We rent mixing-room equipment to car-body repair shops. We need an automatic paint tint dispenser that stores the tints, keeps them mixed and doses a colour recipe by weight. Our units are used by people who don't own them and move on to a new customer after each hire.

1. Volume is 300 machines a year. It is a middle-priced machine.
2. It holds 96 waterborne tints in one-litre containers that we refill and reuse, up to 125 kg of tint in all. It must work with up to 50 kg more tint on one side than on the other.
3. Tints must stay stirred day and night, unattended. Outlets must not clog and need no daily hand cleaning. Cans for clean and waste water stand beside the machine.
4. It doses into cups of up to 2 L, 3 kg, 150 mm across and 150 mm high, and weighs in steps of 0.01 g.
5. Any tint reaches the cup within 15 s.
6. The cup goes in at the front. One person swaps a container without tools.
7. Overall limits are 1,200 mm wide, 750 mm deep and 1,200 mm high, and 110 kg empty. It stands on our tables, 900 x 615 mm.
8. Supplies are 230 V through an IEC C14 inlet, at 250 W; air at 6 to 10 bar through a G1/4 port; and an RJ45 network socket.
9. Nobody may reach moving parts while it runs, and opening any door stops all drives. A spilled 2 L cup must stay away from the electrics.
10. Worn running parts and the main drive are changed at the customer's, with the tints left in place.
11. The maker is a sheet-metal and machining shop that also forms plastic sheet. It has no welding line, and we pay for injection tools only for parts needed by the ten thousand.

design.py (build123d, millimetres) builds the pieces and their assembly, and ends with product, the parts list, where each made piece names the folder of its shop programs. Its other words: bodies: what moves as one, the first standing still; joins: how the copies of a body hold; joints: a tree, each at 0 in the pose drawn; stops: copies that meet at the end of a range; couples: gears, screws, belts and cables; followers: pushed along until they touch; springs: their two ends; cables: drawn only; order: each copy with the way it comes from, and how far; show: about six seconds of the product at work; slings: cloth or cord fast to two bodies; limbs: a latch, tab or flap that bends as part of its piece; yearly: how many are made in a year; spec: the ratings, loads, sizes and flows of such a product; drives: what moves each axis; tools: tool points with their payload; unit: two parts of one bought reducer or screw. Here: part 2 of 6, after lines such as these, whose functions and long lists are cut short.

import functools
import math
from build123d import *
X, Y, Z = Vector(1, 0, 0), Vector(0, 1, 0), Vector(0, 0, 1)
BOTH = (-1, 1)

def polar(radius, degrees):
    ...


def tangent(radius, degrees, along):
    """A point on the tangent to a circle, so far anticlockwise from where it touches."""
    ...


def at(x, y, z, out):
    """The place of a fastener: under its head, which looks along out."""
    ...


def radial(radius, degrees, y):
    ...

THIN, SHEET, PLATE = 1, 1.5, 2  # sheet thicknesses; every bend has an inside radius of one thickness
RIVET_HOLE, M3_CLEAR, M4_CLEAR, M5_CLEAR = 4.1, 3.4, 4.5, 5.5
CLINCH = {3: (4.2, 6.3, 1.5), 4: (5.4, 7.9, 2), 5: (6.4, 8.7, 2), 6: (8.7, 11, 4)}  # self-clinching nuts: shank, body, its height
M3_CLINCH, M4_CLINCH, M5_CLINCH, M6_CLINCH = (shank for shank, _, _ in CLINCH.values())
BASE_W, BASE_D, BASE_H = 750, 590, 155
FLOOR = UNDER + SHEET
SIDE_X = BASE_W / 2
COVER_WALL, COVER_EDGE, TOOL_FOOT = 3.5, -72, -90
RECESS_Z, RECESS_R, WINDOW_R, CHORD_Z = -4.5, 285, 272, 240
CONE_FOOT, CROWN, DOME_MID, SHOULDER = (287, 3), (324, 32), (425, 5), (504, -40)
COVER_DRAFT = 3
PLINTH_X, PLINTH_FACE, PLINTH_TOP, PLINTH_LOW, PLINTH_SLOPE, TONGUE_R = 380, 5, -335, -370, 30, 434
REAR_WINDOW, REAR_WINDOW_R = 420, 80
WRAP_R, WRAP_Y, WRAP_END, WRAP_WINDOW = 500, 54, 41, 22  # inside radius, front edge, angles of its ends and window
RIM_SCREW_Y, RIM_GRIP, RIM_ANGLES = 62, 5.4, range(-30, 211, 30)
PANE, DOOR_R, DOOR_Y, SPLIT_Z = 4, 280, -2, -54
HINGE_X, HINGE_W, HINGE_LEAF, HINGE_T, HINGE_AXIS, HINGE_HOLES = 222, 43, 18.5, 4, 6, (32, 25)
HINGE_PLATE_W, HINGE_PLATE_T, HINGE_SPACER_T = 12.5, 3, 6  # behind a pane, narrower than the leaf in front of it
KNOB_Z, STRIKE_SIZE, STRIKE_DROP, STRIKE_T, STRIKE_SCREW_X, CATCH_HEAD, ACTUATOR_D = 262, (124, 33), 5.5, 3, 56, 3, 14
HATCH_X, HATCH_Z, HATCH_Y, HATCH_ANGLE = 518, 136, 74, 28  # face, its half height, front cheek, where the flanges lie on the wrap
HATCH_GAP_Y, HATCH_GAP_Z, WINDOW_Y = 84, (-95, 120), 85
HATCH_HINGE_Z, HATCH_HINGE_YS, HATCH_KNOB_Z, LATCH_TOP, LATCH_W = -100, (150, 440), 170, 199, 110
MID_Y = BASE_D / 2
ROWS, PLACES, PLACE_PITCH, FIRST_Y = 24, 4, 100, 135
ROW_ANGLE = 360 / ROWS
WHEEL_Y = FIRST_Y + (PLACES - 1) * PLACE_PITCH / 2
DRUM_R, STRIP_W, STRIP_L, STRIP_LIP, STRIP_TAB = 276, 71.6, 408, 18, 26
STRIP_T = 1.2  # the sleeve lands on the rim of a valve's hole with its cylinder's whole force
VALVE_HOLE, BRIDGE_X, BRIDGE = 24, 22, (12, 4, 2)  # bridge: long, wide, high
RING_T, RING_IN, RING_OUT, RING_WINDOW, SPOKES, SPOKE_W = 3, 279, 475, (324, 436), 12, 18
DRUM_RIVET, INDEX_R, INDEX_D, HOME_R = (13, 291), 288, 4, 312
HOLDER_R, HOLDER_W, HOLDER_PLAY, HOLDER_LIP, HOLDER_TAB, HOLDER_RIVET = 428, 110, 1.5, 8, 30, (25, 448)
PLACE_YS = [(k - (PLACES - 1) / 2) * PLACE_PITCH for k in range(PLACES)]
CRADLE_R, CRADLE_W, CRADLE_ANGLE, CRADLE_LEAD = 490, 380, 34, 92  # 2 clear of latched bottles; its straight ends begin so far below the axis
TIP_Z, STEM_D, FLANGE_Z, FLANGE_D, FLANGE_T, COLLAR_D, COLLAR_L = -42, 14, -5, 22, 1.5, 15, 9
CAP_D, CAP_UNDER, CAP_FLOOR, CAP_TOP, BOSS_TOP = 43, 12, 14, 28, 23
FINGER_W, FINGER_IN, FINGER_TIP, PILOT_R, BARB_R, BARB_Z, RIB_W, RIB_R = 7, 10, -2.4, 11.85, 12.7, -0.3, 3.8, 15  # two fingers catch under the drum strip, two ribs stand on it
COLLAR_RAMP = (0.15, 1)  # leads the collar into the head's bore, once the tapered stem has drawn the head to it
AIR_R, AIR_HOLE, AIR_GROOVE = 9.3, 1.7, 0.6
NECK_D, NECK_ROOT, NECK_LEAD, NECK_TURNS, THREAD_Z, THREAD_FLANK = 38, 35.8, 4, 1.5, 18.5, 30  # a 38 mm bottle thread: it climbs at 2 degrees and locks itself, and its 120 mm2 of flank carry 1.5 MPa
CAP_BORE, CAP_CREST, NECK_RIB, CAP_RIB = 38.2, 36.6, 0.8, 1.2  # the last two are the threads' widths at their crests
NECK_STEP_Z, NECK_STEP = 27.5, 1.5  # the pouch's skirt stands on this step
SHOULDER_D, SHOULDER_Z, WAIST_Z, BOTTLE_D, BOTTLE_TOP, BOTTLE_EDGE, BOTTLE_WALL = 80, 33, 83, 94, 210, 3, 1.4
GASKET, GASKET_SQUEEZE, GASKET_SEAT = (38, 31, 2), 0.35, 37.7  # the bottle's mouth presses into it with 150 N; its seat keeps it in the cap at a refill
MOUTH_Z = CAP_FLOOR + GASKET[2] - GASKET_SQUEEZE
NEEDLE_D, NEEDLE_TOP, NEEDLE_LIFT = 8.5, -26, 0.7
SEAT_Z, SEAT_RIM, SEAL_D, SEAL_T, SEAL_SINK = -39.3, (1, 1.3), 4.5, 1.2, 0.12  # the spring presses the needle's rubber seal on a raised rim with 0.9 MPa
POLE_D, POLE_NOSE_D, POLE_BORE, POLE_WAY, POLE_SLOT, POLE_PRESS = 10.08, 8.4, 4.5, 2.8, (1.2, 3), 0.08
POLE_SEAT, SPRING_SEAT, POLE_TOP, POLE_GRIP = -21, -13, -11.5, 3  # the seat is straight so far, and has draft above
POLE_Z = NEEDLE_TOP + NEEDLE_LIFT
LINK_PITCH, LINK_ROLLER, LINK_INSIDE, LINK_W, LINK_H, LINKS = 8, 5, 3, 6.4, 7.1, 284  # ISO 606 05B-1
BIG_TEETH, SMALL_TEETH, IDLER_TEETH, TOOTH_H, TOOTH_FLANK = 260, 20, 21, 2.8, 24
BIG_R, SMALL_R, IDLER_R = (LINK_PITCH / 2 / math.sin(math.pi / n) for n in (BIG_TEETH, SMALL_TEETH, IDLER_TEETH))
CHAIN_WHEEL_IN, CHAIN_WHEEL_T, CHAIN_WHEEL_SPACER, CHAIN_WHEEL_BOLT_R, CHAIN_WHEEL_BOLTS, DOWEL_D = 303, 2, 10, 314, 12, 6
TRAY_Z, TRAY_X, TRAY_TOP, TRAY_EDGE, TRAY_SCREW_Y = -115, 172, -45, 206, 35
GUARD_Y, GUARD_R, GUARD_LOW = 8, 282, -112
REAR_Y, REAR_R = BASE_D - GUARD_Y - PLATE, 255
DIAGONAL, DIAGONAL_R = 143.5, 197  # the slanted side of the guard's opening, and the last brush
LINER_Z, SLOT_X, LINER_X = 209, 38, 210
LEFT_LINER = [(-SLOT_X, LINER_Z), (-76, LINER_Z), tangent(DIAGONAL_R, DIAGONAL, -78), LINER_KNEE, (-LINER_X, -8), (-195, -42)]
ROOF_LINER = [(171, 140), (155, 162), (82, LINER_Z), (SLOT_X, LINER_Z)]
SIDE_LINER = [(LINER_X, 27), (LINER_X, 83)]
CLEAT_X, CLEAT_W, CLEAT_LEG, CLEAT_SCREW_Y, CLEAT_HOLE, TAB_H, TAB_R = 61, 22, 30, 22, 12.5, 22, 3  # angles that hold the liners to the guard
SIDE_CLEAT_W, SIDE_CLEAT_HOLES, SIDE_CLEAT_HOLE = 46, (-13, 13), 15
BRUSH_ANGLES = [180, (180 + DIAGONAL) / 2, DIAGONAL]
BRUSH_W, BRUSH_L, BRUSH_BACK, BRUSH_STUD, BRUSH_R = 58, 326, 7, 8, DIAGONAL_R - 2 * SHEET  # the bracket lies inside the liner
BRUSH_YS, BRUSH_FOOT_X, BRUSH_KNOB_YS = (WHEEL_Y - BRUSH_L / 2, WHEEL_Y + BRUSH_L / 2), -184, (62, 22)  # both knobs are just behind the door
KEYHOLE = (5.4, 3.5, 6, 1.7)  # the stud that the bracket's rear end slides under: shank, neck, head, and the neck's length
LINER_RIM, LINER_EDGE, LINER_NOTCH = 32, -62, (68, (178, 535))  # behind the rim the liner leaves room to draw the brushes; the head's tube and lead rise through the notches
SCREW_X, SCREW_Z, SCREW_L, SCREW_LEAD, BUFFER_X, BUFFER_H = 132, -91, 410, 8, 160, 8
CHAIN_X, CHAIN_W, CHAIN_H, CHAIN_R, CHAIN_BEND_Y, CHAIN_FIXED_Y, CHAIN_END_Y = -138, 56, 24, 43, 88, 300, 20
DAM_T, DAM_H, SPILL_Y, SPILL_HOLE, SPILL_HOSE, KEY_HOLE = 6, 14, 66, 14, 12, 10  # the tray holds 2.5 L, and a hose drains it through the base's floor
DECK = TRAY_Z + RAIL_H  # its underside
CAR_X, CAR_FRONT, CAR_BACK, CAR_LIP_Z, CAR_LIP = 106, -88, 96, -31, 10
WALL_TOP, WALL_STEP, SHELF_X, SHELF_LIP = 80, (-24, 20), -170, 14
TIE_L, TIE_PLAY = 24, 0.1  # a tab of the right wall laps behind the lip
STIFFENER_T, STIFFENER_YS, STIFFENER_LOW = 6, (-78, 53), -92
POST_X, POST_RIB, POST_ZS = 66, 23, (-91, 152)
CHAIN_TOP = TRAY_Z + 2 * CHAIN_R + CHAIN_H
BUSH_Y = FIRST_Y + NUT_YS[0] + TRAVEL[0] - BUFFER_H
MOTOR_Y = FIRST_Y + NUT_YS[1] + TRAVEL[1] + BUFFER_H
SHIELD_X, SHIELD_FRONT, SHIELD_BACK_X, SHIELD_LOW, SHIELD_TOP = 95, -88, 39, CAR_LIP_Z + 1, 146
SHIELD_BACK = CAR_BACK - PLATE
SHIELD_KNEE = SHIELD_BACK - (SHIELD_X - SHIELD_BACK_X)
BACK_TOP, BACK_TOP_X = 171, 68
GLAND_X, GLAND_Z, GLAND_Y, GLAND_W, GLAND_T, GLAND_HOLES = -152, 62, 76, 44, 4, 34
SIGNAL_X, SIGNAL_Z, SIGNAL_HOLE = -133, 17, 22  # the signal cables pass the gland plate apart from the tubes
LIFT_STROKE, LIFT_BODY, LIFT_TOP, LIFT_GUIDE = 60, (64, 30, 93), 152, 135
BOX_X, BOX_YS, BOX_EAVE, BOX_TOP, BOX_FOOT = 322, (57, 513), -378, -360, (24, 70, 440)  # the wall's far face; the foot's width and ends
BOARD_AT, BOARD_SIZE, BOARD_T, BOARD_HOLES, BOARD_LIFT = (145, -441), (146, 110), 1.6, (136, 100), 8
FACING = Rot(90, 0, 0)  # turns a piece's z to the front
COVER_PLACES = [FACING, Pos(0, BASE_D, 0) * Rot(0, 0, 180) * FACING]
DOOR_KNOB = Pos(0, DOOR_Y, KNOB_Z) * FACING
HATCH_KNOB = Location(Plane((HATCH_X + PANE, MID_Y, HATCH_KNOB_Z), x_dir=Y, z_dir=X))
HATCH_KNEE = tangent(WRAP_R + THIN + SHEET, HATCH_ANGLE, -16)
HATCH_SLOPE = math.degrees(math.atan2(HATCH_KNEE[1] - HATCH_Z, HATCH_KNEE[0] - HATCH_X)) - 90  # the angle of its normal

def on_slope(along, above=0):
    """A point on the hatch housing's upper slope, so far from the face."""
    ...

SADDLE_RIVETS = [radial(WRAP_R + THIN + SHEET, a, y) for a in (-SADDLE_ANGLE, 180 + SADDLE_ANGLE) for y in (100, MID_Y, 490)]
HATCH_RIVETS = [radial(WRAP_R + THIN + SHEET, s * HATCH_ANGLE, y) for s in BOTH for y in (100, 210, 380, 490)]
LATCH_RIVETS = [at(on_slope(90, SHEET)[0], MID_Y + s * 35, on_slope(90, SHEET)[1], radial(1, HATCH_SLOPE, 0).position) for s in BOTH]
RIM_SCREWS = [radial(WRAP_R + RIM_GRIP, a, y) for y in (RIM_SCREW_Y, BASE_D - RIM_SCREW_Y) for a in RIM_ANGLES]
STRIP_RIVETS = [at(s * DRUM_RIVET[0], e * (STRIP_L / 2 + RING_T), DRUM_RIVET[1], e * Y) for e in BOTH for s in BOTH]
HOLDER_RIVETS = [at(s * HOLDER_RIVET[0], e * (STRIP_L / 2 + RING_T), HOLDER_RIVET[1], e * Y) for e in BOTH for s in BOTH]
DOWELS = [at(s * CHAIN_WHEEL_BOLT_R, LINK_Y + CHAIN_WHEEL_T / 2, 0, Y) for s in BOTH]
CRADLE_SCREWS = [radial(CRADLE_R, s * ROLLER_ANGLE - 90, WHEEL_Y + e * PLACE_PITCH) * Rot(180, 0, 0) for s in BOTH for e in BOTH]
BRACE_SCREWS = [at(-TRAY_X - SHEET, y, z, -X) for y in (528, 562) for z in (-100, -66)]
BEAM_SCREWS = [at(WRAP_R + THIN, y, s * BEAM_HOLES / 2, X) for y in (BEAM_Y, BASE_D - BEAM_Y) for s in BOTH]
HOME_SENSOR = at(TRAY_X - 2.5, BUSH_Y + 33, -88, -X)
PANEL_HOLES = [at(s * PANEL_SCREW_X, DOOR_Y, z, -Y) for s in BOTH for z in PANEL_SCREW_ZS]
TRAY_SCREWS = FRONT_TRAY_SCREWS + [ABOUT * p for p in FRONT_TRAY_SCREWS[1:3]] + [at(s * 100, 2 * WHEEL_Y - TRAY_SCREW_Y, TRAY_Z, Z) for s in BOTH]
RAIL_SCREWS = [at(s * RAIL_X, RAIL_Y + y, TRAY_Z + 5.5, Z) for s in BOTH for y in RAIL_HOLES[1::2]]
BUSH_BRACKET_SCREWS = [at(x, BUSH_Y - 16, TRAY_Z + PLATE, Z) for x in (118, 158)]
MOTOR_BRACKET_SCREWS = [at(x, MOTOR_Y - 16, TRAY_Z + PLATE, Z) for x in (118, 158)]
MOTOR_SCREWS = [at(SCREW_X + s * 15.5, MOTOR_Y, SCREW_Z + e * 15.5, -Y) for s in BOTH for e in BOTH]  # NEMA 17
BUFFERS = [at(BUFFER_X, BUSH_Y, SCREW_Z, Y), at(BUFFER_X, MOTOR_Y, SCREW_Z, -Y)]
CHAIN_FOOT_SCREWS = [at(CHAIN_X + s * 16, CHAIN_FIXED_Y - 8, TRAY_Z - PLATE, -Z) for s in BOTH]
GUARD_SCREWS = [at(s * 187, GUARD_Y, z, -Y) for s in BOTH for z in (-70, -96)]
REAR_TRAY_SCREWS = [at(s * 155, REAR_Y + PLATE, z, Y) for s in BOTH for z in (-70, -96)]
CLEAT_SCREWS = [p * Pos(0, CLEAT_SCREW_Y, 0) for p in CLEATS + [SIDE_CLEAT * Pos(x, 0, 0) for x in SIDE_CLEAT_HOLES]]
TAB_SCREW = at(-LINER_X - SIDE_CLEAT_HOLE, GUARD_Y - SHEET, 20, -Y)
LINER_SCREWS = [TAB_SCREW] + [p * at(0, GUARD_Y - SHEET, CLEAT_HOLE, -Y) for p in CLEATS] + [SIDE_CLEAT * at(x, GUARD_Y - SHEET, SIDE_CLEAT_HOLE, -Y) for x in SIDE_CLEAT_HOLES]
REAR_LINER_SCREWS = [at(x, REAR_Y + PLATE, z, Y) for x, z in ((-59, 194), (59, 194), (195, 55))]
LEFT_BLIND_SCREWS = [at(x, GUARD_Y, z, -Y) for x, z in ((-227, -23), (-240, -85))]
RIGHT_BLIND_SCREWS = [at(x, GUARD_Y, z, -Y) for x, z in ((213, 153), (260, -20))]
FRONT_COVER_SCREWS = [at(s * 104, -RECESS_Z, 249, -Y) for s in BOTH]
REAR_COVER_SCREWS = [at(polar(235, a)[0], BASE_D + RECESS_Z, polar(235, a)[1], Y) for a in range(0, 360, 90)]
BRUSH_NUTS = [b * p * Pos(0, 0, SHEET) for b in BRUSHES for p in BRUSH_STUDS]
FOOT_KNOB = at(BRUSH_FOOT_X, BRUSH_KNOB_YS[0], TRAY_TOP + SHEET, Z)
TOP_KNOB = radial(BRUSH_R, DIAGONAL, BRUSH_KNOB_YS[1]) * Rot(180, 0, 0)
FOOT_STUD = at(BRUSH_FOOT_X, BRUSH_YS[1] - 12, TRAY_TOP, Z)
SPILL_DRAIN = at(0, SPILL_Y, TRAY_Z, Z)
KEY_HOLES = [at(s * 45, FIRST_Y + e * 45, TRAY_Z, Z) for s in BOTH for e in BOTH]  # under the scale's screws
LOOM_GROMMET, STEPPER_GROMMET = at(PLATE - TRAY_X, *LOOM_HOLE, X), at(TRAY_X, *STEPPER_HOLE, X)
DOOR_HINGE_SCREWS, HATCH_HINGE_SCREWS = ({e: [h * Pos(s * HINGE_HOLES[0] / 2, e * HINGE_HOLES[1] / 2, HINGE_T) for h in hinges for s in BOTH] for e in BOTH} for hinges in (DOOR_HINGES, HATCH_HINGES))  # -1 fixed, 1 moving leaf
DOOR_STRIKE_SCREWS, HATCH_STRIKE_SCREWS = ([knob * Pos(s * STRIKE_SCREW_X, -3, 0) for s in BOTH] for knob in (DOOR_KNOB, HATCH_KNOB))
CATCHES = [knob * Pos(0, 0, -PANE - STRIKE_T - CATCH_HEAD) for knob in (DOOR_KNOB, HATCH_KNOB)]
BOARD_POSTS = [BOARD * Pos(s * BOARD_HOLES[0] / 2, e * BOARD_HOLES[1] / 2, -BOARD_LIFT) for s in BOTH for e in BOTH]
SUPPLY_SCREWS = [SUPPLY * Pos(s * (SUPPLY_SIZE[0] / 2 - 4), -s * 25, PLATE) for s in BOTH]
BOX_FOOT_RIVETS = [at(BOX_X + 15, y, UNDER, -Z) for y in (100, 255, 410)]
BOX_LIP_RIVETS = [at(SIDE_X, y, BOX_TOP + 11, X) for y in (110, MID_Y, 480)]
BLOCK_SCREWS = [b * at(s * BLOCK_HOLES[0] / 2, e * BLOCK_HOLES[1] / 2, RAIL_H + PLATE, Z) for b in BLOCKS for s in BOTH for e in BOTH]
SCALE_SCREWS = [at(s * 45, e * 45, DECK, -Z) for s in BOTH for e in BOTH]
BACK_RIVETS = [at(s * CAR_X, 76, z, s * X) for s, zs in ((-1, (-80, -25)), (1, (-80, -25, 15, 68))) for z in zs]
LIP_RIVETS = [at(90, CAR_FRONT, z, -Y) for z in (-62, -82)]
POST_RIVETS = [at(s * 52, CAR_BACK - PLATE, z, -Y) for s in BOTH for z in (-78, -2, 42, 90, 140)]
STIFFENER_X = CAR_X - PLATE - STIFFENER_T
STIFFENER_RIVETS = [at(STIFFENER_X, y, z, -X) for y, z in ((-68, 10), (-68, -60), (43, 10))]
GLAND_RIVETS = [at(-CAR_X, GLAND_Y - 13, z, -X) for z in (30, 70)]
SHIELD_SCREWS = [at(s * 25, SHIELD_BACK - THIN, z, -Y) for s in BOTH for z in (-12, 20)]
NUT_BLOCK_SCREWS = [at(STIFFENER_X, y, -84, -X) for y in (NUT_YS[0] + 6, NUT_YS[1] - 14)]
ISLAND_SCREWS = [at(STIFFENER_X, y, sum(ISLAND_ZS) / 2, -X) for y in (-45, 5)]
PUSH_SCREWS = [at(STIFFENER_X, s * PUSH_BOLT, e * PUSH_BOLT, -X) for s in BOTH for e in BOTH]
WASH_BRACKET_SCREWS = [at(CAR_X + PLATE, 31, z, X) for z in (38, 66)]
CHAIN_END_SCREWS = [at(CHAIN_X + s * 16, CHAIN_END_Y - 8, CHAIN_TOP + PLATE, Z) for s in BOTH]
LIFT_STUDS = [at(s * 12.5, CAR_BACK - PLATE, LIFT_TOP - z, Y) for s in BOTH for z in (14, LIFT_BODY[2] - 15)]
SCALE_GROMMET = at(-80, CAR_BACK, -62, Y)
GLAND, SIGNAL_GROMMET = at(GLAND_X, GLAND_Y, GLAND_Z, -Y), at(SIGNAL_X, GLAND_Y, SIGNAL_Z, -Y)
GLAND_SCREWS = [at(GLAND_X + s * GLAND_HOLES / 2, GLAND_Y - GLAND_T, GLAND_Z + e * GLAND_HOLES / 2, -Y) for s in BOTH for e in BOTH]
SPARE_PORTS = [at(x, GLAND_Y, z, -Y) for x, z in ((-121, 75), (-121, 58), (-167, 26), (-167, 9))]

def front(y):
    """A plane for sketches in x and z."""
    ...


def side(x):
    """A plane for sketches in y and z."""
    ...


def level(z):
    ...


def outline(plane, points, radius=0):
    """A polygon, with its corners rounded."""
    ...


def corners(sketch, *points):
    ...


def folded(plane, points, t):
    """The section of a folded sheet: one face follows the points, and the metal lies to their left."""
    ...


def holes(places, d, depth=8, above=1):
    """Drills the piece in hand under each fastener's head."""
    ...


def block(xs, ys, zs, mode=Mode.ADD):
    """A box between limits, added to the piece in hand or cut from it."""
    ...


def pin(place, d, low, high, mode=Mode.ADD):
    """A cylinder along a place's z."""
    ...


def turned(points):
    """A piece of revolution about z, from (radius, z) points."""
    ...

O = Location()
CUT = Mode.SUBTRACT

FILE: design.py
def make_cradle():
    """Keeps a container that is not latched from sliding out under the wheel; its ends lie on the wrap and ramp it back."""
    (a, b), (c, d) = ((tangent(r, -CRADLE_ANGLE, CRADLE_LEAD), polar(r, -CRADLE_ANGLE)) for r in (CRADLE_R, CRADLE_R + THIN))
    left = lambda p: (-p[0], p[1])
    with BuildPart() as part:
        with BuildSketch(front(WHEEL_Y)):
            with BuildLine():
                Polyline(b, a, c, d)
                ThreePointArc(d, (0, -CRADLE_R - THIN), left(d))
                Polyline(*map(left, (d, c, a, b)))
                ThreePointArc(left(b), (0, -CRADLE_R), b)
            make_face()
        extrude(amount=CRADLE_W / 2, both=True)
        holes(CRADLE_SCREWS, M5_CLEAR)
    return part.part


def make_electrics_cover():
    """Wall and roof of a room behind the service panel, which the uprights close; board and supply hang on the wall, clear of the floor."""
    inside, (foot, start, end) = SIDE_X - SHEET, BOX_FOOT
    with BuildPart() as part:
        extrude(folded(front(BOX_YS[0]), [(inside - SHEET, BOX_TOP + 19), (inside - SHEET, BOX_TOP), (BOX_X, BOX_EAVE), (BOX_X, FLOOR + 5)], SHEET), BOX_YS[1] - BOX_YS[0], dir=Y)
        extrude(folded(front(start), [(BOX_X, FLOOR + 8), (BOX_X, FLOOR), (BOX_X + foot, FLOOR)], SHEET), end - start, dir=Y)
        holes(BOX_FOOT_RIVETS + BOX_LIP_RIVETS, RIVET_HOLE)
        holes(BOARD_POSTS, M3_CLINCH, above=3)
        holes(SUPPLY_SCREWS, M3_CLINCH)
    return part.part


def make_control_board():
    with BuildPart() as part:
        with BuildSketch():
            Rectangle(*BOARD_SIZE)
            with GridLocations(*BOARD_HOLES, 2, 2):
                Circle(1.6, mode=CUT)
        extrude(amount=BOARD_T)
    return part.part


# ---------------------------------------------------------------- covers
COVER_TAPER = math.tan(math.radians(COVER_DRAFT))


def plinth(inset, low):
    """The straight foot of a cover, which laps over the base."""
    face, half = PLINTH_FACE - inset, PLINTH_X - inset
    top, spread = PLINTH_TOP - inset * math.tan(math.radians(45 - PLINTH_SLOPE / 2)), COVER_TAPER * (face - low)
    with BuildPart() as part:
        extrude(outline(side(-400), [(-530, face), (top, face), (top + (face - low) * math.tan(math.radians(PLINTH_SLOPE)), low), (-530, low)]), 800, dir=X)
        extrude(outline(front(-600), [(-half, face), (half, face), (half + spread, low), (-half - spread, low)]), 600, dir=Y, mode=Mode.INTERSECT)
        fillet([e for e in part.edges() if e.center().Y > -529 and e.center().Z > low + 1], 7 - inset)
    return part.part


@functools.cache
def cover_body(inset):
    """The domed ring and its plinth, so far inside the outer skin; z points out of the machine."""
    low = TOOL_FOOT - 20
    with BuildPart() as part:
        with BuildSketch(Plane.XZ) as section:
            with BuildLine():
                Polyline(CROWN, CONE_FOOT, (RECESS_R, RECESS_Z), (-20, RECESS_Z), (-20, low), (SHOULDER[0] + COVER_TAPER * (SHOULDER[1] - low), low), SHOULDER)
                ThreePointArc(SHOULDER, DOME_MID, CROWN)
            make_face()
            if inset:
                offset(amount=-inset, kind=Kind.INTERSECTION)
            for corner, radius in (((RECESS_R, RECESS_Z), 3 + inset), (CONE_FOOT, 9 - inset), (CROWN, 24 - inset), (SHOULDER, 14 - inset)):
                fillet(corners(section, corner), radius)
            Rectangle(600, 400, align=(Align.MIN, Align.CENTER), mode=Mode.INTERSECT)
        revolve(axis=Axis.Z)
        add(plinth(inset, low + 10))
    return part.part


def cover_outline():
    """Seen along the axis: level under the plinth, with a round tongue in the middle."""
    with BuildSketch() as sketch:
        with Locations((0, PLINTH_LOW)):
            Rectangle(1100, 900, align=(Align.CENTER, Align.MIN))
        Circle(TONGUE_R)
        fillet([v for v in sketch.vertices() if abs(v.X) < TONGUE_R and abs(v.Y - PLINTH_LOW) < 0.1], 40)
    return sketch.sketch


def front_window():
    with BuildSketch() as sketch:
        Circle(WINDOW_R)
        with Locations((0, CHORD_Z)):
            Rectangle(600, 100, align=(Align.CENTER, Align.MIN), mode=CUT)
        fillet(corners(sketch, (-WINDOW_R / 2, CHORD_Z), (WINDOW_R / 2, CHORD_Z)), 8)
        with Locations((0, KNOB_Z - STRIKE_DROP - 10)):
            RectangleRounded(STRIKE_SIZE[0] + 3, STRIKE_SIZE[1] + 23, 6.5)  # round the door's strike plate
    return sketch.sketch


def rear_window():
    with BuildSketch() as sketch:
        RectangleRounded(REAR_WINDOW, REAR_WINDOW, REAR_WINDOW_R)
    return sketch.sketch


def cover(window, place, screws):
    with BuildPart() as part:
        add(cover_body(0))
        extrude(level(COVER_EDGE) * cover_outline(), 200, dir=Z, mode=Mode.INTERSECT)
        add(cover_body(COVER_WALL), mode=CUT)
        extrude(window, 20, both=True, mode=CUT)
        holes([place.inverse() * p for p in screws], M4_CLEAR)
        holes([FACING.inverse() * p for p in RIM_SCREWS[:len(RIM_ANGLES)]], M4_CLEAR)
    return part.part


def make_front_cover():
    return cover(front_window(), COVER_PLACES[0], FRONT_COVER_SCREWS)


def make_rear_cover():
    return cover(rear_window(), COVER_PLACES[1], REAR_COVER_SCREWS)


def make_wrap():
    with BuildPart() as part:
        revolve(outline(Plane.XY, [(WRAP_R, WRAP_Y), (WRAP_R + THIN, WRAP_Y), (WRAP_R + THIN, BASE_D - WRAP_Y), (WRAP_R, BASE_D - WRAP_Y)]).rotate(Axis.Y, WRAP_END), axis=Axis((0, 0, 0), -Y), revolution_arc=180 + 2 * WRAP_END)
        extrude(outline(front(WINDOW_Y), [(0, 0), polar(600, -WRAP_WINDOW), polar(600, WRAP_WINDOW)]), BASE_D - 2 * WINDOW_Y, dir=Y, mode=CUT)
        holes(SADDLE_RIVETS + HATCH_RIVETS, RIVET_HOLE)
        holes(RIM_SCREWS, M4_CLINCH)
        holes(BEAM_SCREWS, M3_CLEAR)
    return part.part


def make_hatch_housing():
    upper = [(HATCH_X, HATCH_Z), HATCH_KNEE, tangent(WRAP_R + THIN + SHEET, HATCH_ANGLE, 11)]
    bend, tip = 2 * SHEET, on_slope(88)
    with BuildPart() as part:
        extrude(folded(front(HATCH_Y + bend), [(x, -z) for x, z in upper[::-1]] + upper, SHEET), BASE_D - 2 * (HATCH_Y + bend), dir=Y)
        for y, s in ((HATCH_Y, 1), (BASE_D - HATCH_Y, -1)):  # the cheeks follow the wrap
            extrude(folded(level(4 - HATCH_Z), [(HATCH_X - 6, y), (HATCH_X, y), (HATCH_X, y + s * 6)][::s], SHEET), 2 * (HATCH_Z - 4), dir=Z)
            with BuildSketch(front(y)):
                edge = [(HATCH_X - bend, HATCH_Z - 4), (HATCH_X - bend - 3, HATCH_Z - 4), on_slope(10), tip, (400, tip[1])]
                Polygon(*[(x, -z) for x, z in edge[::-1]], *edge, align=None)
                Circle(WRAP_R + THIN + 0.5, mode=CUT)
            extrude(amount=SHEET, dir=s * Y)
        extrude(outline(side(HATCH_X), [(y, z) for y, z in zip((HATCH_GAP_Y, BASE_D - HATCH_GAP_Y, BASE_D - HATCH_GAP_Y, HATCH_GAP_Y), (HATCH_GAP_Z[0],) * 2 + (HATCH_GAP_Z[1],) * 2)], 12), SHEET, dir=-X, mode=CUT)
        holes(HATCH_RIVETS + LATCH_RIVETS, RIVET_HOLE)
        holes(HATCH_HINGE_SCREWS[-1], M4_CLEAR, depth=12)
        holes([at(on_slope(45)[0], MID_Y, on_slope(45)[1], radial(1, HATCH_SLOPE, 0).position)], 22)  # for the catch's lead
    return part.part


def make_latch_box():
    face = HATCH_X - STRIKE_T - CATCH_HEAD
    slope_at = lambda z, above: on_slope((z - on_slope(0, above)[1]) / math.cos(math.radians(HATCH_SLOPE)), above)
    with BuildPart() as part:
        extrude(folded(front(MID_Y - LATCH_W / 2 + 3), [(face, 148), (face, LATCH_TOP), slope_at(LATCH_TOP, SHEET), on_slope(104, SHEET)], SHEET), LATCH_W - 6, dir=Y)
        for s in BOTH:
            y = MID_Y - s * LATCH_W / 2
            extrude(folded(level(155), [(face - 5, y), (face, y), (face, y + s * 6)][::s], SHEET), LATCH_TOP - 159, dir=Z)
            extrude(outline(front(y), [(face - 3, 155), (face - 3, LATCH_TOP - 4), slope_at(LATCH_TOP - 4, 0.3), slope_at(155, 0.3)]), SHEET, dir=s * Y)
        holes(LATCH_RIVETS, RIVET_HOLE)
        holes(CATCHES[1:], 12.2)
    return part.part


def pane(plane, sketch, screws):
    with BuildPart() as part:
        extrude(plane * sketch, -PANE)
        for places, d in screws:
            holes(places, d, depth=10)
    return part.part


def half_disc(s):
    with BuildSketch() as sketch:
        Circle(DOOR_R)
        with Locations((0, SPLIT_Z + s * 0.5)):
            Rectangle(600, 400, align=(Align.CENTER, Align.MAX if s > 0 else Align.MIN), mode=CUT)
        fillet(corners(sketch, (-DOOR_R, SPLIT_Z), (DOOR_R, SPLIT_Z)), 2)
    return sketch.sketch


def make_door():
    return pane(front(DOOR_Y), half_disc(1), [(DOOR_HINGE_SCREWS[1], M4_CLEAR), (DOOR_STRIKE_SCREWS, M3_CLEAR), ([DOOR_KNOB], M5_CLEAR)])


def make_lower_panel():
    return pane(front(DOOR_Y), half_disc(-1), [(DOOR_HINGE_SCREWS[-1] + PANEL_HOLES, M4_CLEAR)])


def behind_leaf(s, hinges):
    return [h * Pos(0, s * HINGE_HOLES[1] / 2, -PANE) for h in hinges]


def hinge_backing(t, hole):
    with BuildPart() as part:
        with BuildSketch():
            RectangleRounded(HINGE_W, HINGE_PLATE_W, 2)
            with GridLocations(HINGE_HOLES[0], 0, 2, 1):
                Circle(hole / 2, mode=CUT)
        extrude(amount=-t)
    return part.part


def make_hinge_plate():
    """Tapped for a moving leaf's screws, it spreads their pull over the pane: 5 MPa."""
    return hinge_backing(HINGE_PLATE_T, 4)


def make_hinge_spacer():
    """Stands between lower panel and guard plate, so that the steel guard carries the door's hinges."""
    return hinge_backing(HINGE_SPACER_T, M4_CLEAR)


def make_hatch_door():
    half = [(215, HATCH_HINGE_Z + 0.5), (215, 128), (110, 128), (70, LATCH_TOP - 4)]
    shape = outline(Plane.XY, [(MID_Y + y, z) for y, z in half] + [(MID_Y - y, z) for y, z in half[::-1]], 14)
    return pane(side(HATCH_X + PANE), shape, [(HATCH_HINGE_SCREWS[1], M4_CLEAR), (HATCH_STRIKE_SCREWS, M3_CLEAR), ([HATCH_KNOB], M5_CLEAR)])


def make_hatch_sill():
    shape = outline(Plane.XY, [(MID_Y + s * 180, HATCH_HINGE_Z - z) for s, z in ((-1, 25), (1, 25), (1, 0.5), (-1, 0.5))], 3)
    return pane(side(HATCH_X + PANE), shape, [(HATCH_HINGE_SCREWS[-1], M4_CLEAR)])


def make_strike_plate():
    with BuildPart() as part:
        with BuildSketch(level(-PANE)):
            with Locations((0, -STRIKE_DROP)):
                RectangleRounded(*STRIKE_SIZE, 5)
            Circle(ACTUATOR_D / 2 + 0.1, mode=CUT)
            with Locations(*[(s * STRIKE_SCREW_X, -3) for s in BOTH]):
                Circle(1.5, mode=CUT)
        extrude(amount=-STRIKE_T)
    return part.part


# ---------------------------------------------------------------- wheel
def end_ring():
    with BuildPart() as part:
        with BuildSketch():
            Circle(RING_OUT)
            Circle(RING_IN, mode=CUT)
            with BuildSketch(mode=CUT) as windows:
                Circle(RING_WINDOW[1])
                Circle(RING_WINDOW[0], mode=CUT)
                with PolarLocations(sum(RING_WINDOW) / 2, SPOKES):
                    Rectangle(RING_OUT - RING_IN, SPOKE_W, mode=CUT)
                fillet(windows.vertices(), 10)
            with PolarLocations(0, ROWS):
                with Locations(*[(r, s * x) for x, r in (DRUM_RIVET, HOLDER_RIVET) for s in BOTH]):
                    Circle(RIVET_HOLE / 2, mode=CUT)
        extrude(amount=RING_T)
    return part.part


def make_front_ring():
    with BuildPart() as part:
        add(end_ring())
        holes([Pos(*polar(INDEX_R, (k + 0.5) * ROW_ANGLE), RING_T) for k in range(ROWS)], INDEX_D)
        holes([Pos(*polar(HOME_R, -ROW_ANGLE / 2 - 90), RING_T)], 2 * INDEX_D - 1)
    return part.part


def make_rear_ring():
    with BuildPart() as part:
        add(end_ring())
        holes([Pos(*polar(CHAIN_WHEEL_BOLT_R, (k + 0.5) * 360 / CHAIN_WHEEL_BOLTS), RING_T) for k in range(CHAIN_WHEEL_BOLTS)], M5_CLEAR)
        holes([Pos(p.position.X, 0, RING_T) for p in DOWELS], DOWEL_D)
    return part.part


def make_drum_strip():
    long, wide, high = BRIDGE
    half, end = STRIP_W / 2, STRIP_L / 2
    with BuildPart() as part:
        extrude(folded(front(-end + 5), [(-half, DRUM_R + STRIP_LIP), (-half, DRUM_R), (half, DRUM_R), (half, DRUM_R + STRIP_LIP)], STRIP_T), STRIP_L - 10, dir=Y)
        extrude(folded(side(-half + 3), [(-end, DRUM_R + STRIP_TAB), (-end, DRUM_R), (end, DRUM_R), (end, DRUM_R + STRIP_TAB)], STRIP_T), STRIP_W - 6, dir=X)
        holes([at(0, y, DRUM_R, -Z) for y in PLACE_YS], VALVE_HOLE)
        holes(STRIP_RIVETS, RIVET_HOLE)
        lap = STRIP_T * math.tan(math.pi / 8)
        for y in PLACE_YS:
            for x in (-BRIDGE_X, BRIDGE_X):  # lanced bridges, raised toward the hub
                under = [(x - long / 2, DRUM_R), (x - long / 2 + high, DRUM_R - high), (x + long / 2 - high, DRUM_R - high), (x + long / 2, DRUM_R)]
                extrude(outline(front(y - wide / 2), under), wide, dir=Y)
                extrude(outline(front(y - wide / 2), [(u + (lap if u < x else -lap), z + STRIP_T) for u, z in under]), wide, dir=Y, mode=CUT)
    return part.part


def make_holder_strip():
    half, end = HOLDER_W / 2, STRIP_L / 2
    with BuildPart() as part:
        extrude(folded(front(-end + 5), [(-half, HOLDER_R + HOLDER_LIP), (-half, HOLDER_R), (half, HOLDER_R), (half, HOLDER_R + HOLDER_LIP)], THIN), STRIP_L - 10, dir=Y)
        extrude(folded(side(-half + 3), [(-end, HOLDER_R + HOLDER_TAB), (-end, HOLDER_R), (end, HOLDER_R), (end, HOLDER_R + HOLDER_TAB)], THIN), HOLDER_W - 6, dir=X)
        holes([at(0, y, HOLDER_R, -Z) for y in PLACE_YS], BOTTLE_D + HOLDER_PLAY)
        holes(HOLDER_RIVETS, RIVET_HOLE)
    return part.part

def toothed(pitch_radius, teeth, first=90):
    """The outline of a sprocket for 05B chain, with a roller's seat at the angle first."""
    seat = 0.505 * LINK_ROLLER
    (u, v), (du, dv) = polar(seat, 90 + TOOTH_FLANK), polar(2 * TOOTH_H, TOOTH_FLANK)
    with BuildSketch() as gap:
        with BuildLine():
            ThreePointArc((u, v), (-seat, 0), (u, -v))
            Polyline((u, -v), (u + du, -v - dv), (u + du, v + dv), (u, v))
        make_face()
    with BuildSketch() as sketch:
        Circle(pitch_radius + TOOTH_H - 0.6)
        with PolarLocations(pitch_radius, teeth, start_angle=first):
            add(gap.sketch, mode=CUT)
    return sketch.sketch


def make_chain_wheel():
    with BuildPart() as part:
        with BuildSketch():
            add(toothed(BIG_R, BIG_TEETH))
            Circle(CHAIN_WHEEL_IN, mode=CUT)
            with PolarLocations(CHAIN_WHEEL_BOLT_R, CHAIN_WHEEL_BOLTS, start_angle=180 / CHAIN_WHEEL_BOLTS):
                Circle(M5_CLEAR / 2, mode=CUT)
            with Locations([(p.position.X, 0) for p in DOWELS]):
                Circle(DOWEL_D / 2, mode=CUT)
        extrude(amount=CHAIN_WHEEL_T)
    return part.part


# ---------------------------------------------------------------- container
SEAT_FLOOR, SEAT_TOP, FLANGE_TOP = SEAT_Z - 0.6, TIP_Z + 5, FLANGE_Z + FLANGE_T
VALVE_OUTSIDE = [(2.4, TIP_Z), (4.8, TIP_Z + 1.3), (6.2, TIP_Z + 3.4), (6.6, TIP_Z + 6), (6.98, FLANGE_Z - 3.2), (STEM_D / 2 + 0.02, FLANGE_Z - 2.8), (STEM_D / 2 + 0.02, FLANGE_Z),
                 (FLANGE_D / 2, FLANGE_Z), (FLANGE_D / 2, FLANGE_TOP), (STEM_D / 2, FLANGE_TOP + 0.3), (STEM_D / 2, CAP_UNDER - 0.6), (CAP_D / 2 - 0.3, CAP_UNDER), (CAP_D / 2, CAP_TOP)]
POLE_R, BOSS_R = (POLE_D - POLE_PRESS) / 2, (7.2, 7)  # the boss at its foot and its top
VALVE_INSIDE = [(CAP_BORE / 2 + 0.5, CAP_TOP), (CAP_BORE / 2 + 0.17, CAP_TOP - 0.5), (CAP_BORE / 2, CAP_FLOOR + GASKET[2] + 0.4), (GASKET_SEAT / 2 + 0.05, CAP_FLOOR + GASKET[2]), (GASKET_SEAT / 2, CAP_FLOOR),
                (BOSS_R[0], CAP_FLOOR), (BOSS_R[1], BOSS_TOP - 0.6), (BOSS_R[1] - 0.5, BOSS_TOP),
                (5.45, BOSS_TOP), (POLE_R, POLE_SEAT + POLE_GRIP), (POLE_R, POLE_SEAT), (4.7, POLE_SEAT), (4.5, SEAT_TOP), (3.8, SEAT_Z), (3, SEAT_FLOOR), (SEAT_RIM[1] + 0.6, SEAT_FLOOR),
                (SEAT_RIM[1], SEAT_Z), (SEAT_RIM[0], SEAT_Z), (SEAT_RIM[0] - 0.05, TIP_Z)]
FINGER_PROFILE = [(9, FINGER_TIP), (11.2, FINGER_TIP), (BARB_R, BARB_Z - 0.3), (BARB_R, BARB_Z), (PILOT_R, BARB_Z), (PILOT_R, CAP_UNDER - 0.9), (PILOT_R + 1.4, CAP_UNDER + 0.5), (9, CAP_UNDER + 0.5)]
RIB_PROFILE = [(6.5, FLANGE_TOP - 0.5), (FLANGE_D / 2, FLANGE_TOP - 0.5), (FLANGE_D / 2, -0.3), (PILOT_R, 0.25), (PILOT_R, STRIP_T), (RIB_R, STRIP_T), (RIB_R, CAP_UNDER + 1), (6.5, CAP_UNDER + 1)]
AIR_WAY = [(AIR_R - 0.7, FLANGE_Z), (AIR_R + 0.7, FLANGE_Z), (AIR_R + 0.68, FLANGE_Z + AIR_GROOVE), (AIR_R - 0.68, FLANGE_Z + AIR_GROOVE)]


FLANK_SLOPE = math.tan(math.radians(THREAD_FLANK))


def thread_rib(crest, root, width, z):
    """A right-hand thread between two diameters, which starts at the height z."""
    spread = abs(crest - root) / 2 * FLANK_SLOPE
    section = outline(Plane.XZ, [(crest / 2, z - width / 2), (crest / 2, z + width / 2), (root / 2, z + width / 2 + spread), (root / 2, z - width / 2 - spread)])
    with BuildPart() as part:
        sweep(section, path=Helix(NECK_LEAD, NECK_LEAD / 2, NECK_D / 2, center=(0, 0, z), mode=Mode.PRIVATE), is_frenet=True)
    return [Pos(0, 0, k * NECK_LEAD / 2) * Rot(0, 0, 180 * k) * part.part for k in range(round(2 * NECK_TURNS))]


def neck_thread():
    return thread_rib(NECK_D, NECK_ROOT - 0.4, NECK_RIB, THREAD_Z)


def cap_thread():
    """Its lower flank bears on the upper one of the neck's thread."""
    return thread_rib(CAP_CREST, CAP_BORE + 0.6, CAP_RIB, THREAD_Z + (NECK_RIB + CAP_RIB + (NECK_D - CAP_CREST) * FLANK_SLOPE) / 2 + 0.02)


def valve_blank():
    """The valve's outside, with its two fingers and two ribs."""
    with BuildPart() as fingers:
        add(turned(FINGER_PROFILE))
        block((-FINGER_W / 2, FINGER_W / 2), (-RIB_R, RIB_R), (TIP_Z, CAP_TOP), Mode.INTERSECT)
        gap = [(FINGER_IN, TIP_Z), (FINGER_IN, CAP_UNDER - 0.9), (FINGER_IN - 2, CAP_UNDER + 1.1)]
        extrude(outline(side(0), gap + [(-y, z) for y, z in gap[::-1]]), RIB_R, both=True, mode=CUT)
    with BuildPart() as ribs:
        add(turned(RIB_PROFILE))
        half = [(-RIB_R - 1, RIB_W / 2 - 0.2), (0, RIB_W / 2 + 0.2), (RIB_R + 1, RIB_W / 2 - 0.2)]
        extrude(outline(level(TIP_Z), half + [(x, -y) for x, y in half[::-1]]), CAP_TOP - TIP_Z, dir=Z, mode=Mode.INTERSECT)
    return turned([(0, TIP_Z), *VALVE_OUTSIDE, (0, CAP_TOP)]) + fingers.part + ribs.part


def air_holes():
    with BuildPart() as part:
        with BuildSketch(level(CAP_FLOOR)):
            with GridLocations(2 * AIR_R, 0, 2, 1):
                Rectangle(AIR_HOLE, AIR_HOLE)
        extrude(amount=FLANGE_Z + AIR_GROOVE - CAP_FLOOR, taper=0.6)
    return part.part


def make_valve_body():
    with BuildPart() as part:
        add(valve_blank())
        revolve(outline(Plane.XZ, [(0, CAP_TOP), *VALVE_INSIDE, (0, TIP_Z)]), axis=Axis.Z, mode=CUT)
        add(cap_thread())
        revolve(outline(Plane.XZ, AIR_WAY), axis=Axis.Z, mode=CUT)  # air goes round this groove and up the ribs, between bottle and pouch
        add(air_holes(), mode=CUT)
    return part.part


COLLAR_OUTSIDE = [(COLLAR_D / 2 - COLLAR_RAMP[0], 0), (COLLAR_D / 2, COLLAR_RAMP[1]), (COLLAR_D / 2, COLLAR_L)]


def make_valve_collar():
    with BuildPart() as part:
        revolve(outline(Plane.XZ, [(STEM_D / 2, 0), *COLLAR_OUTSIDE, (STEM_D / 2, COLLAR_L)]), axis=Axis.Z)
    return part.part


SEAL_Z = SEAT_Z - SEAL_SINK
NEEDLE_NOSE = SEAL_Z + 0.2  # the steel stays clear of the seat
NEEDLE_PROFILE = [(0, SEAL_Z + SEAL_T), (SEAL_D / 2, SEAL_Z + SEAL_T), (SEAL_D / 2, NEEDLE_NOSE), (3.2, NEEDLE_NOSE), (3.2, SEAT_TOP + 2), (NEEDLE_D / 2, SEAT_TOP + 3),
                  (NEEDLE_D / 2, NEEDLE_TOP - 0.3), (NEEDLE_D / 2 - 0.3, NEEDLE_TOP), (0, NEEDLE_TOP)]


def make_valve_needle():
    with BuildPart() as part:
        revolve(outline(Plane.XZ, NEEDLE_PROFILE), axis=Axis.Z)
    return part.part


def make_needle_seal():
    """Vulcanised into the needle's nose."""
    with BuildPart() as part:
        pin(O, SEAL_D, SEAL_Z, SEAL_Z + SEAL_T)
    return part.part


POLE_OUTSIDE = [(POLE_NOSE_D / 2, POLE_Z), (POLE_NOSE_D / 2, POLE_SEAT - 0.4), (POLE_NOSE_D / 2 + 0.4, POLE_SEAT), (POLE_D / 2, POLE_SEAT), (POLE_D / 2, POLE_TOP)]


def make_valve_pole():
    """Knurled and pressed into the stem, it shuts needle and spring in. The head's coil draws the needle up against it; paint then leaves its bore by the slot."""
    wide, deep = POLE_SLOT
    with BuildPart() as part:
        revolve(outline(Plane.XZ, [(POLE_BORE / 2, POLE_Z), *POLE_OUTSIDE, (POLE_WAY / 2, POLE_TOP), (POLE_WAY / 2, SPRING_SEAT), (POLE_BORE / 2, SPRING_SEAT)]), axis=Axis.Z)
        block((-POLE_D, POLE_D), (-wide / 2, wide / 2), (POLE_Z, POLE_Z + deep), CUT)
    return part.part


def flask(inset):
    """The bottle's round belly, so far inside its skin; it steps in where the rows close up toward the drum."""
    neck, belly, edge = SHOULDER_D / 2, BOTTLE_D / 2, BOTTLE_EDGE
    right = [(neck - edge, SHOULDER_Z), (neck, SHOULDER_Z + edge), (neck, WAIST_Z), (belly, WAIST_Z + belly - neck), (belly, BOTTLE_TOP - edge), (belly - edge, BOTTLE_TOP)]
    with BuildPart() as part:
        with BuildSketch(Plane.XZ):
            Polygon(*right, *[(-x, z) for x, z in right[::-1]], align=None)
            offset(amount=-inset, kind=Kind.INTERSECTION)
            Rectangle(BOTTLE_D, 2 * BOTTLE_TOP + 2, align=(Align.MIN, Align.CENTER), mode=Mode.INTERSECT)
        revolve(axis=Axis.Z)
    return part.part


def bottle_body(inset, mouth=MOUTH_Z):
    with BuildPart() as part:
        add(flask(inset))
        r, step, flare = NECK_ROOT / 2 - inset, NECK_STEP_Z - 0.4 * inset, SHOULDER_Z - 2 + 0.4 * inset
        neck = [(r, mouth), (r, step), (r - NECK_STEP, step + NECK_STEP), (r - NECK_STEP, flare), (r - NECK_STEP + 4, flare + 4)]
        revolve(outline(Plane.XZ, [(0, mouth), *neck, (0, flare + 4)]), axis=Axis.Z)
    return part.part


def make_bottle():
    with BuildPart() as part:
        add(bottle_body(0))
        add(neck_thread())
        add(bottle_body(BOTTLE_WALL, 0), mode=CUT)
    return part.part


# ---------------------------------------------------------------- hub
def make_hub_tray():
    under, ends = TRAY_Z - PLATE, (GUARD_Y + PLATE, REAR_Y)
    half = [(TRAY_X, under), (TRAY_X, TRAY_TOP - PLATE), (TRAY_EDGE, TRAY_TOP - PLATE)]
    with BuildPart() as part:
        extrude(folded(front(ends[0] + 2 * PLATE), [(-x, z) for x, z in half[::-1]] + half, PLATE), ends[1] - ends[0] - 4 * PLATE, dir=Y)
        for s in BOTH:  # tabs for the guard and the rear plate
            wall = s * (TRAY_X - PLATE)
            extrude(folded(level(-108), [(s * 146, ends[1] - PLATE), (wall, ends[1] - PLATE), (wall, ends[0]), (s * 198, ends[0])][::s], PLATE), 50, dir=Z)
        holes(TRAY_SCREWS, M4_CLEAR)
        holes(RAIL_SCREWS, M3_CLINCH)
        holes(BUSH_BRACKET_SCREWS + MOTOR_BRACKET_SCREWS + GUARD_SCREWS + REAR_TRAY_SCREWS + BRACE_SCREWS, M4_CLINCH)
        holes(CHAIN_FOOT_SCREWS, M3_CLEAR)
        holes([FOOT_KNOB], M5_CLINCH)
        holes([FOOT_STUD], KEYHOLE[0])
        holes(KEY_HOLES, KEY_HOLE)  # for the key, when the scale is changed
        holes([HOME_SENSOR], 8)
        holes([SPILL_DRAIN], SPILL_HOLE)
        holes([LOOM_GROMMET], 28)
        holes([STEPPER_GROMMET], 14)
    return part.part


DAMS = [Pos(0, y, TRAY_Z) * FACING for y in (GUARD_Y + 3 * PLATE + DAM_T, REAR_Y - 2 * PLATE)]


def make_tray_dam():
    """A strip of rubber, glued across an end of the hub tray."""
    with BuildPart() as part:
        with BuildSketch() as sketch:
            Rectangle(2 * (TRAY_X - PLATE), DAM_H, align=(Align.CENTER, Align.MIN))
            fillet(sketch.vertices().group_by(Axis.Y)[0], PLATE)
        extrude(amount=DAM_T)
    return part.part


def screw_bracket(face, screws):
    with BuildPart() as part:
        extrude(folded(side(109), [(face - 26, TRAY_Z), (face, TRAY_Z), (face, -69)], PLATE), 58, dir=X)
        holes(screws, M4_CLEAR)
        holes(BUFFERS, M4_CLEAR)
    return part.part


def make_bush_bracket():
    with BuildPart() as part:
        add(screw_bracket(BUSH_Y, BUSH_BRACKET_SCREWS))
        holes([at(SCREW_X, BUSH_Y, SCREW_Z, Y)], 10)
    return part.part


def make_motor_bracket():
    with BuildPart() as part:
        add(screw_bracket(MOTOR_Y + PLATE, MOTOR_BRACKET_SCREWS))
        holes([at(SCREW_X, MOTOR_Y, SCREW_Z, -Y)], 22.2)
        holes(MOTOR_SCREWS, M3_CLEAR)
    return part.part


def make_guard_plate():
    gap = 2.4  # room for the liners' screw heads and clinch nut, as they slide in
    clear = lambda points: [(x * (1 + gap / math.hypot(x, z)), z * (1 + gap / math.hypot(x, z))) for x, z in points]
    opening = [(TRAY_X - 2, -130), (TRAY_X - 2, -52), (LINER_X, -52), (LINER_X, -24), (251, -24), (251, 25), (LINER_X + gap, 25), (LINER_X + gap, 85), (230, 102), (203, 148), (177.5, 135),
               *clear(ROOF_LINER[1:3]), (SLOT_X - 2, LINER_Z + gap), (SLOT_X - 2, CHORD_Z + 1), (2 - SLOT_X, CHORD_Z + 1), (2 - SLOT_X, LINER_Z + gap), *clear(LEFT_LINER[1:]), (-191, -52), (2 - TRAY_X, -52), (2 - TRAY_X, -130)]
    with BuildPart() as part:
        with BuildSketch(front(GUARD_Y)) as sketch:
            Circle(GUARD_R)
            with Locations((0, GUARD_LOW)):
                Rectangle(600, 200, align=(Align.CENTER, Align.MAX), mode=CUT)
            add(outline(Plane.XY, opening), mode=CUT)
            add(outline(Plane.XY, [(-290, -27), (-110, CHORD_Z + 1), (-290, CHORD_Z + 1)]), mode=CUT)
            fillet(corners(sketch, *opening[4:6], *opening[8:10]), 5)
        extrude(amount=PLATE, dir=Y)
        holes(GUARD_SCREWS + LEFT_BLIND_SCREWS + RIGHT_BLIND_SCREWS, M4_CLEAR)
        holes(LINER_SCREWS + FRONT_COVER_SCREWS, M4_CLINCH)
        holes(DOOR_HINGE_SCREWS[-1], M4_CLINCH, depth=20)
        holes(CATCHES[:1], 12.2)
    return part.part


def blind(points, screws):
    """A black plate behind the guard, which keeps fingers from the passing valves."""
    with BuildPart() as part:
        with BuildSketch(front(GUARD_Y + PLATE)):
            Circle(GUARD_R)
            add(outline(Plane.XY, points), mode=Mode.INTERSECT)
        extrude(amount=PLATE, dir=Y)
        holes(screws, M4_CLINCH)
        holes(DOOR_HINGE_SCREWS[-1], CLINCH[4][1] + 1.1, depth=20)
    return part.part


def make_left_blind():
    return blind([(-300, -98), (-216, -98), (-216, 2), (-238, 8), (-238, 36), (-104, 232), (-125, 262), (-300, 262)], LEFT_BLIND_SCREWS)


def make_right_blind():
    return blind([(300, -34), (300, 200), (205, 200), (184, 136), (213, 88), (213, 78), (236, 78), (236, 32), (213, 32), (213, -34)], RIGHT_BLIND_SCREWS)


def liner_tab(point, normal, width, rear=False):
    """A tab on a liner's outer face at point: in front it folds out over the guard, at the rear in toward the axis."""
    plane = Plane((point[0], 0, point[1]), x_dir=radial(1, normal, 0).position, z_dir=radial(1, normal, 0).position.cross(Y))
    path = [(0, REAR_Y - 10), (0, REAR_Y), (-25, REAR_Y)] if rear else [(-SHEET, GUARD_Y + 10), (-SHEET, GUARD_Y - SHEET), (TAB_H, GUARD_Y - SHEET)]
    extrude(folded(plane, path, SHEET), width / 2, both=True)


LINER_YS = (GUARD_Y + PLATE + 0.5, REAR_Y - 2 * SHEET)


def liner_notch():
    half, (start, end) = LINER_NOTCH
    extrude(outline(level(LINER_Z), [(-half, start), (half, start), (half, end), (-half, end)], 8), 2 * SHEET, both=True, mode=CUT)


def make_left_liner():
    with BuildPart() as part:
        extrude(folded(front(LINER_YS[0]), LEFT_LINER, SHEET), LINER_YS[1] - LINER_YS[0], dir=Y)
        extrude(outline(front(LINER_RIM), [(0, -100), tangent(100, DIAGONAL, LINER_EDGE), tangent(300, DIAGONAL, LINER_EDGE), (-300, -100)]), BASE_D, dir=Y, mode=CUT)  # the brushes stand here
        liner_notch()
        liner_tab((-57, LINER_Z), 90, 24, rear=True)
        liner_tab((-LINER_X, TAB_SCREW.position.Z), 180, 32)
        fillet(part.edges().filter_by(Axis.Y).group_by(Axis.X)[0], TAB_R)
        holes([TAB_SCREW], M4_CLEAR)
        holes(CLEAT_SCREWS, M3_CLEAR)
        holes(REAR_LINER_SCREWS, M4_CLINCH)
        holes([TOP_KNOB], M5_CLINCH)
    return part.part


def make_roof_liner():
    with BuildPart() as part:
        extrude(folded(front(LINER_YS[0]), ROOF_LINER, SHEET), LINER_YS[1] - LINER_YS[0], dir=Y)
        liner_notch()
        liner_tab((59, LINER_Z), 90, 24, rear=True)
        holes(CLEAT_SCREWS, M3_CLEAR)
        holes(REAR_LINER_SCREWS, M4_CLINCH)
    return part.part


def make_side_liner():
    (_, low), (_, high) = SIDE_LINER
    with BuildPart() as part:
        block((LINER_X - SHEET, LINER_X), LINER_YS, (low, high))
        liner_tab((LINER_X, (low + high) / 2), 0, 24, rear=True)
        holes(CLEAT_SCREWS, M3_CLEAR)
        holes(REAR_LINER_SCREWS, M4_CLINCH)
    return part.part


def cleat(width, xs, height):
    """An angle that lies under a liner's front end and folds out over the guard."""
    under_face, face = -2 * SHEET, GUARD_Y - SHEET
    with BuildPart() as part:
        extrude(folded(side(0), [(face, TAB_H), (face, under_face), (CLEAT_LEG, under_face)], SHEET), width / 2, both=True)
        fillet(part.edges().filter_by(Axis.Y).group_by(Axis.Z)[-1] + part.edges().filter_by(Axis.Z).group_by(Axis.Y)[-1], TAB_R)
        holes([at(x, face, height, -Y) for x in xs], M4_CLEAR)
        holes([Pos(x, CLEAT_SCREW_Y, 0) for x in xs], M3_CLEAR)
    return part.part


def make_liner_cleat():
    return cleat(CLEAT_W, [0], CLEAT_HOLE)


def make_side_cleat():
    return cleat(SIDE_CLEAT_W, SIDE_CLEAT_HOLES, SIDE_CLEAT_HOLE)


def make_rear_plate():
    with BuildPart() as part:
        with BuildSketch(front(REAR_Y)):
            Circle(REAR_R)
        extrude(amount=PLATE, dir=Y)
        holes(REAR_TRAY_SCREWS + REAR_LINER_SCREWS, M4_CLEAR)
        holes(REAR_COVER_SCREWS, M4_CLINCH)
    return part.part


def make_brush_bracket():
    """With the carriage at the rear and both knobs off, it is drawn forward off its stud, tipped toward the axis and taken out through the door."""
    half, (start, end), foot = BRUSH_R * math.tan(math.radians(BRUSH_ANGLES[0] - BRUSH_ANGLES[1]) / 2), BRUSH_YS, TRAY_TOP + SHEET
    toe, knees = PLATE - TRAY_X - 3, [tangent(BRUSH_R, a, -half) for a in BRUSH_ANGLES[:2]]
    with BuildPart() as part:
        extrude(folded(front(start), [(toe, foot), (-BRUSH_R, foot), *knees, *(tangent(r, DIAGONAL, -half - 1) for r in (BRUSH_R, BRUSH_R + 11))], SHEET), end - start, dir=Y)
        nose = [tangent(BRUSH_R, BRUSH_ANGLES[1], -half + 20), knees[1], tangent(BRUSH_R, DIAGONAL, -14)]
        extrude(folded(front(BRUSH_KNOB_YS[1] - 10), nose, SHEET), start - BRUSH_KNOB_YS[1] + 10, dir=Y)
        block((2.5 - BRUSH_R, toe), (BRUSH_KNOB_YS[0] - 12, start), (TRAY_TOP, foot))
        holes(BRUSH_NUTS, M3_CLEAR)
        holes([FOOT_KNOB, TOP_KNOB], M5_CLEAR)
        neck, y = KEYHOLE[1] / 2 + 0.15, FOOT_STUD.position.Y
        mouth = [(neck, y - neck - 1), (neck, end - 6), (neck + 3, end)]
        extrude(outline(level(TRAY_TOP), [(BRUSH_FOOT_X + x, v) for x, v in mouth] + [(BRUSH_FOOT_X - x, v) for x, v in mouth[::-1]]), SHEET, dir=Z, mode=CUT)
    return part.part


# ---------------------------------------------------------------- carriage
def make_carriage():
    bend, back, behind_lip = 2 * PLATE, CAR_BACK - 4, CAR_FRONT + PLATE
    with BuildPart() as part:
        lip = [(behind_lip - CAR_LIP, CAR_LIP_Z - PLATE), (CAR_FRONT, CAR_LIP_Z - PLATE), (CAR_FRONT, DECK), (back, DECK)]
        extrude(folded(side(bend + 2 - CAR_X), lip, PLATE), 2 * (CAR_X - bend - 2), dir=X)
        walls = [(SHELF_X, CHAIN_TOP - SHELF_LIP), (SHELF_X, CHAIN_TOP), (-CAR_X, CHAIN_TOP), (-CAR_X, DECK), (CAR_X, DECK), (CAR_X, WALL_TOP)]
        extrude(folded(front(back), walls, PLATE), back - behind_lip - bend - 1, dir=-Y)
        block((-200, -CAR_X + 3), (-100, -25), (-60, 0), CUT)
        block((-200, -CAR_X + 3), (CHAIN_END_Y + 4, 100), (CHAIN_TOP - 8, 0), CUT)
        block((-200, -CAR_X - 3), (CHAIN_END_Y + 4, 100), (-60, 0), CUT)
        block((100, 110), (-100, WALL_STEP[0]), (WALL_STEP[1], 90), CUT)
        tie = [(CAR_X - TIE_L, behind_lip + TIE_PLAY), (CAR_X, behind_lip + TIE_PLAY), (CAR_X, behind_lip + 8)]
        extrude(folded(level(DECK + 8), tie, PLATE), CAR_LIP_Z - DECK - 18, dir=Z)
        holes(BLOCK_SCREWS + SCALE_SCREWS + CHAIN_END_SCREWS, M3_CLEAR)
        holes(NUT_BLOCK_SCREWS + ISLAND_SCREWS + PUSH_SCREWS, M4_CLEAR)
        holes(WASH_BRACKET_SCREWS, M4_CLINCH)
        holes(BACK_RIVETS + LIP_RIVETS + STIFFENER_RIVETS, RIVET_HOLE)
    return part.part


def make_wall_stiffener():
    """Spreads the push cylinder's force to the deck, the lip and the back plate: 100 N turn the sleeve's mouth 0.3 off its line."""
    with BuildPart() as part:
        with BuildSketch(side(STIFFENER_X)):
            with Locations((STIFFENER_YS[0], STIFFENER_LOW)):
                RectangleRounded(STIFFENER_YS[1] - STIFFENER_YS[0], WALL_STEP[1] - STIFFENER_LOW, 4, align=Align.MIN)
        extrude(amount=STIFFENER_T)
        holes(NUT_BLOCK_SCREWS + ISLAND_SCREWS + PUSH_SCREWS, M4_CLEAR)
        holes(STIFFENER_RIVETS, RIVET_HOLE)
    return part.part


def make_back_plate():
    half, low = CAR_X - PLATE, DECK + 8
    with BuildPart() as part:
        extrude(folded(level(low), [(half, 54), (half, CAR_BACK), (-half, CAR_BACK), (-half, 54)], PLATE), 84 - low, dir=Z)
        crown = [(half - 4, 80), (half - 4, 92), (SHIELD_X - 1, 100), (SHIELD_X - 1, 140), (BACK_TOP_X, BACK_TOP), (34, BACK_TOP), (34, LIFT_TOP)]
        extrude(outline(front(CAR_BACK), crown + [(-x, z) for x, z in crown[::-1]]), PLATE, dir=-Y)
        holes(BACK_RIVETS + GLAND_RIVETS + POST_RIVETS, RIVET_HOLE)
        holes(SHIELD_SCREWS, M4_CLEAR)
        holes(LIFT_STUDS, 4, depth=0, above=PLATE)
        holes([SCALE_GROMMET], 14)
    return part.part


def make_lift_post():
    """A channel between back plate and lift cylinder, which carries the head's moment: 100 N move the pad 0.7 along the axis, and the head's float takes that up."""
    with BuildPart() as part:
        extrude(folded(level(POST_ZS[0]), [(-POST_X, CAR_BACK + POST_RIB), (-POST_X, CAR_BACK), (POST_X, CAR_BACK), (POST_X, CAR_BACK + POST_RIB)], PLATE), POST_ZS[1] - POST_ZS[0], dir=Z)
        holes(POST_RIVETS, RIVET_HOLE)
        holes(SHIELD_SCREWS, M4_CLINCH)
        holes(LIFT_STUDS, M4_CLEAR, above=3 * PLATE)
    return part.part


def make_gland_plate():
    face, edge, top = -CAR_X + PLATE, GLAND_X - GLAND_W / 2 - 2, GLAND_Z + GLAND_W / 2 + 2
    with BuildPart() as part:
        extrude(folded(level(0), [(face, 52), (face, GLAND_Y + PLATE), (edge, GLAND_Y + PLATE)], PLATE), top, dir=Z)
        fillet(part.edges().filter_by(Axis.Y).group_by(Axis.X)[0], 5)
        holes(GLAND_RIVETS, RIVET_HOLE)
        holes([GLAND], 28)
        holes([SIGNAL_GROMMET], SIGNAL_HOLE)
        holes(GLAND_SCREWS, M4_CLINCH)
        holes(SPARE_PORTS, 10.2)
    return part.part


def shield_plan(inset, front_y):
    lap = inset * math.tan(math.pi / 8)
    half = [(SHIELD_X - inset, front_y), (SHIELD_X - inset, SHIELD_KNEE - lap), (SHIELD_BACK_X - lap, SHIELD_BACK - inset)]
    return half + [(-x, y) for x, y in half[::-1]]
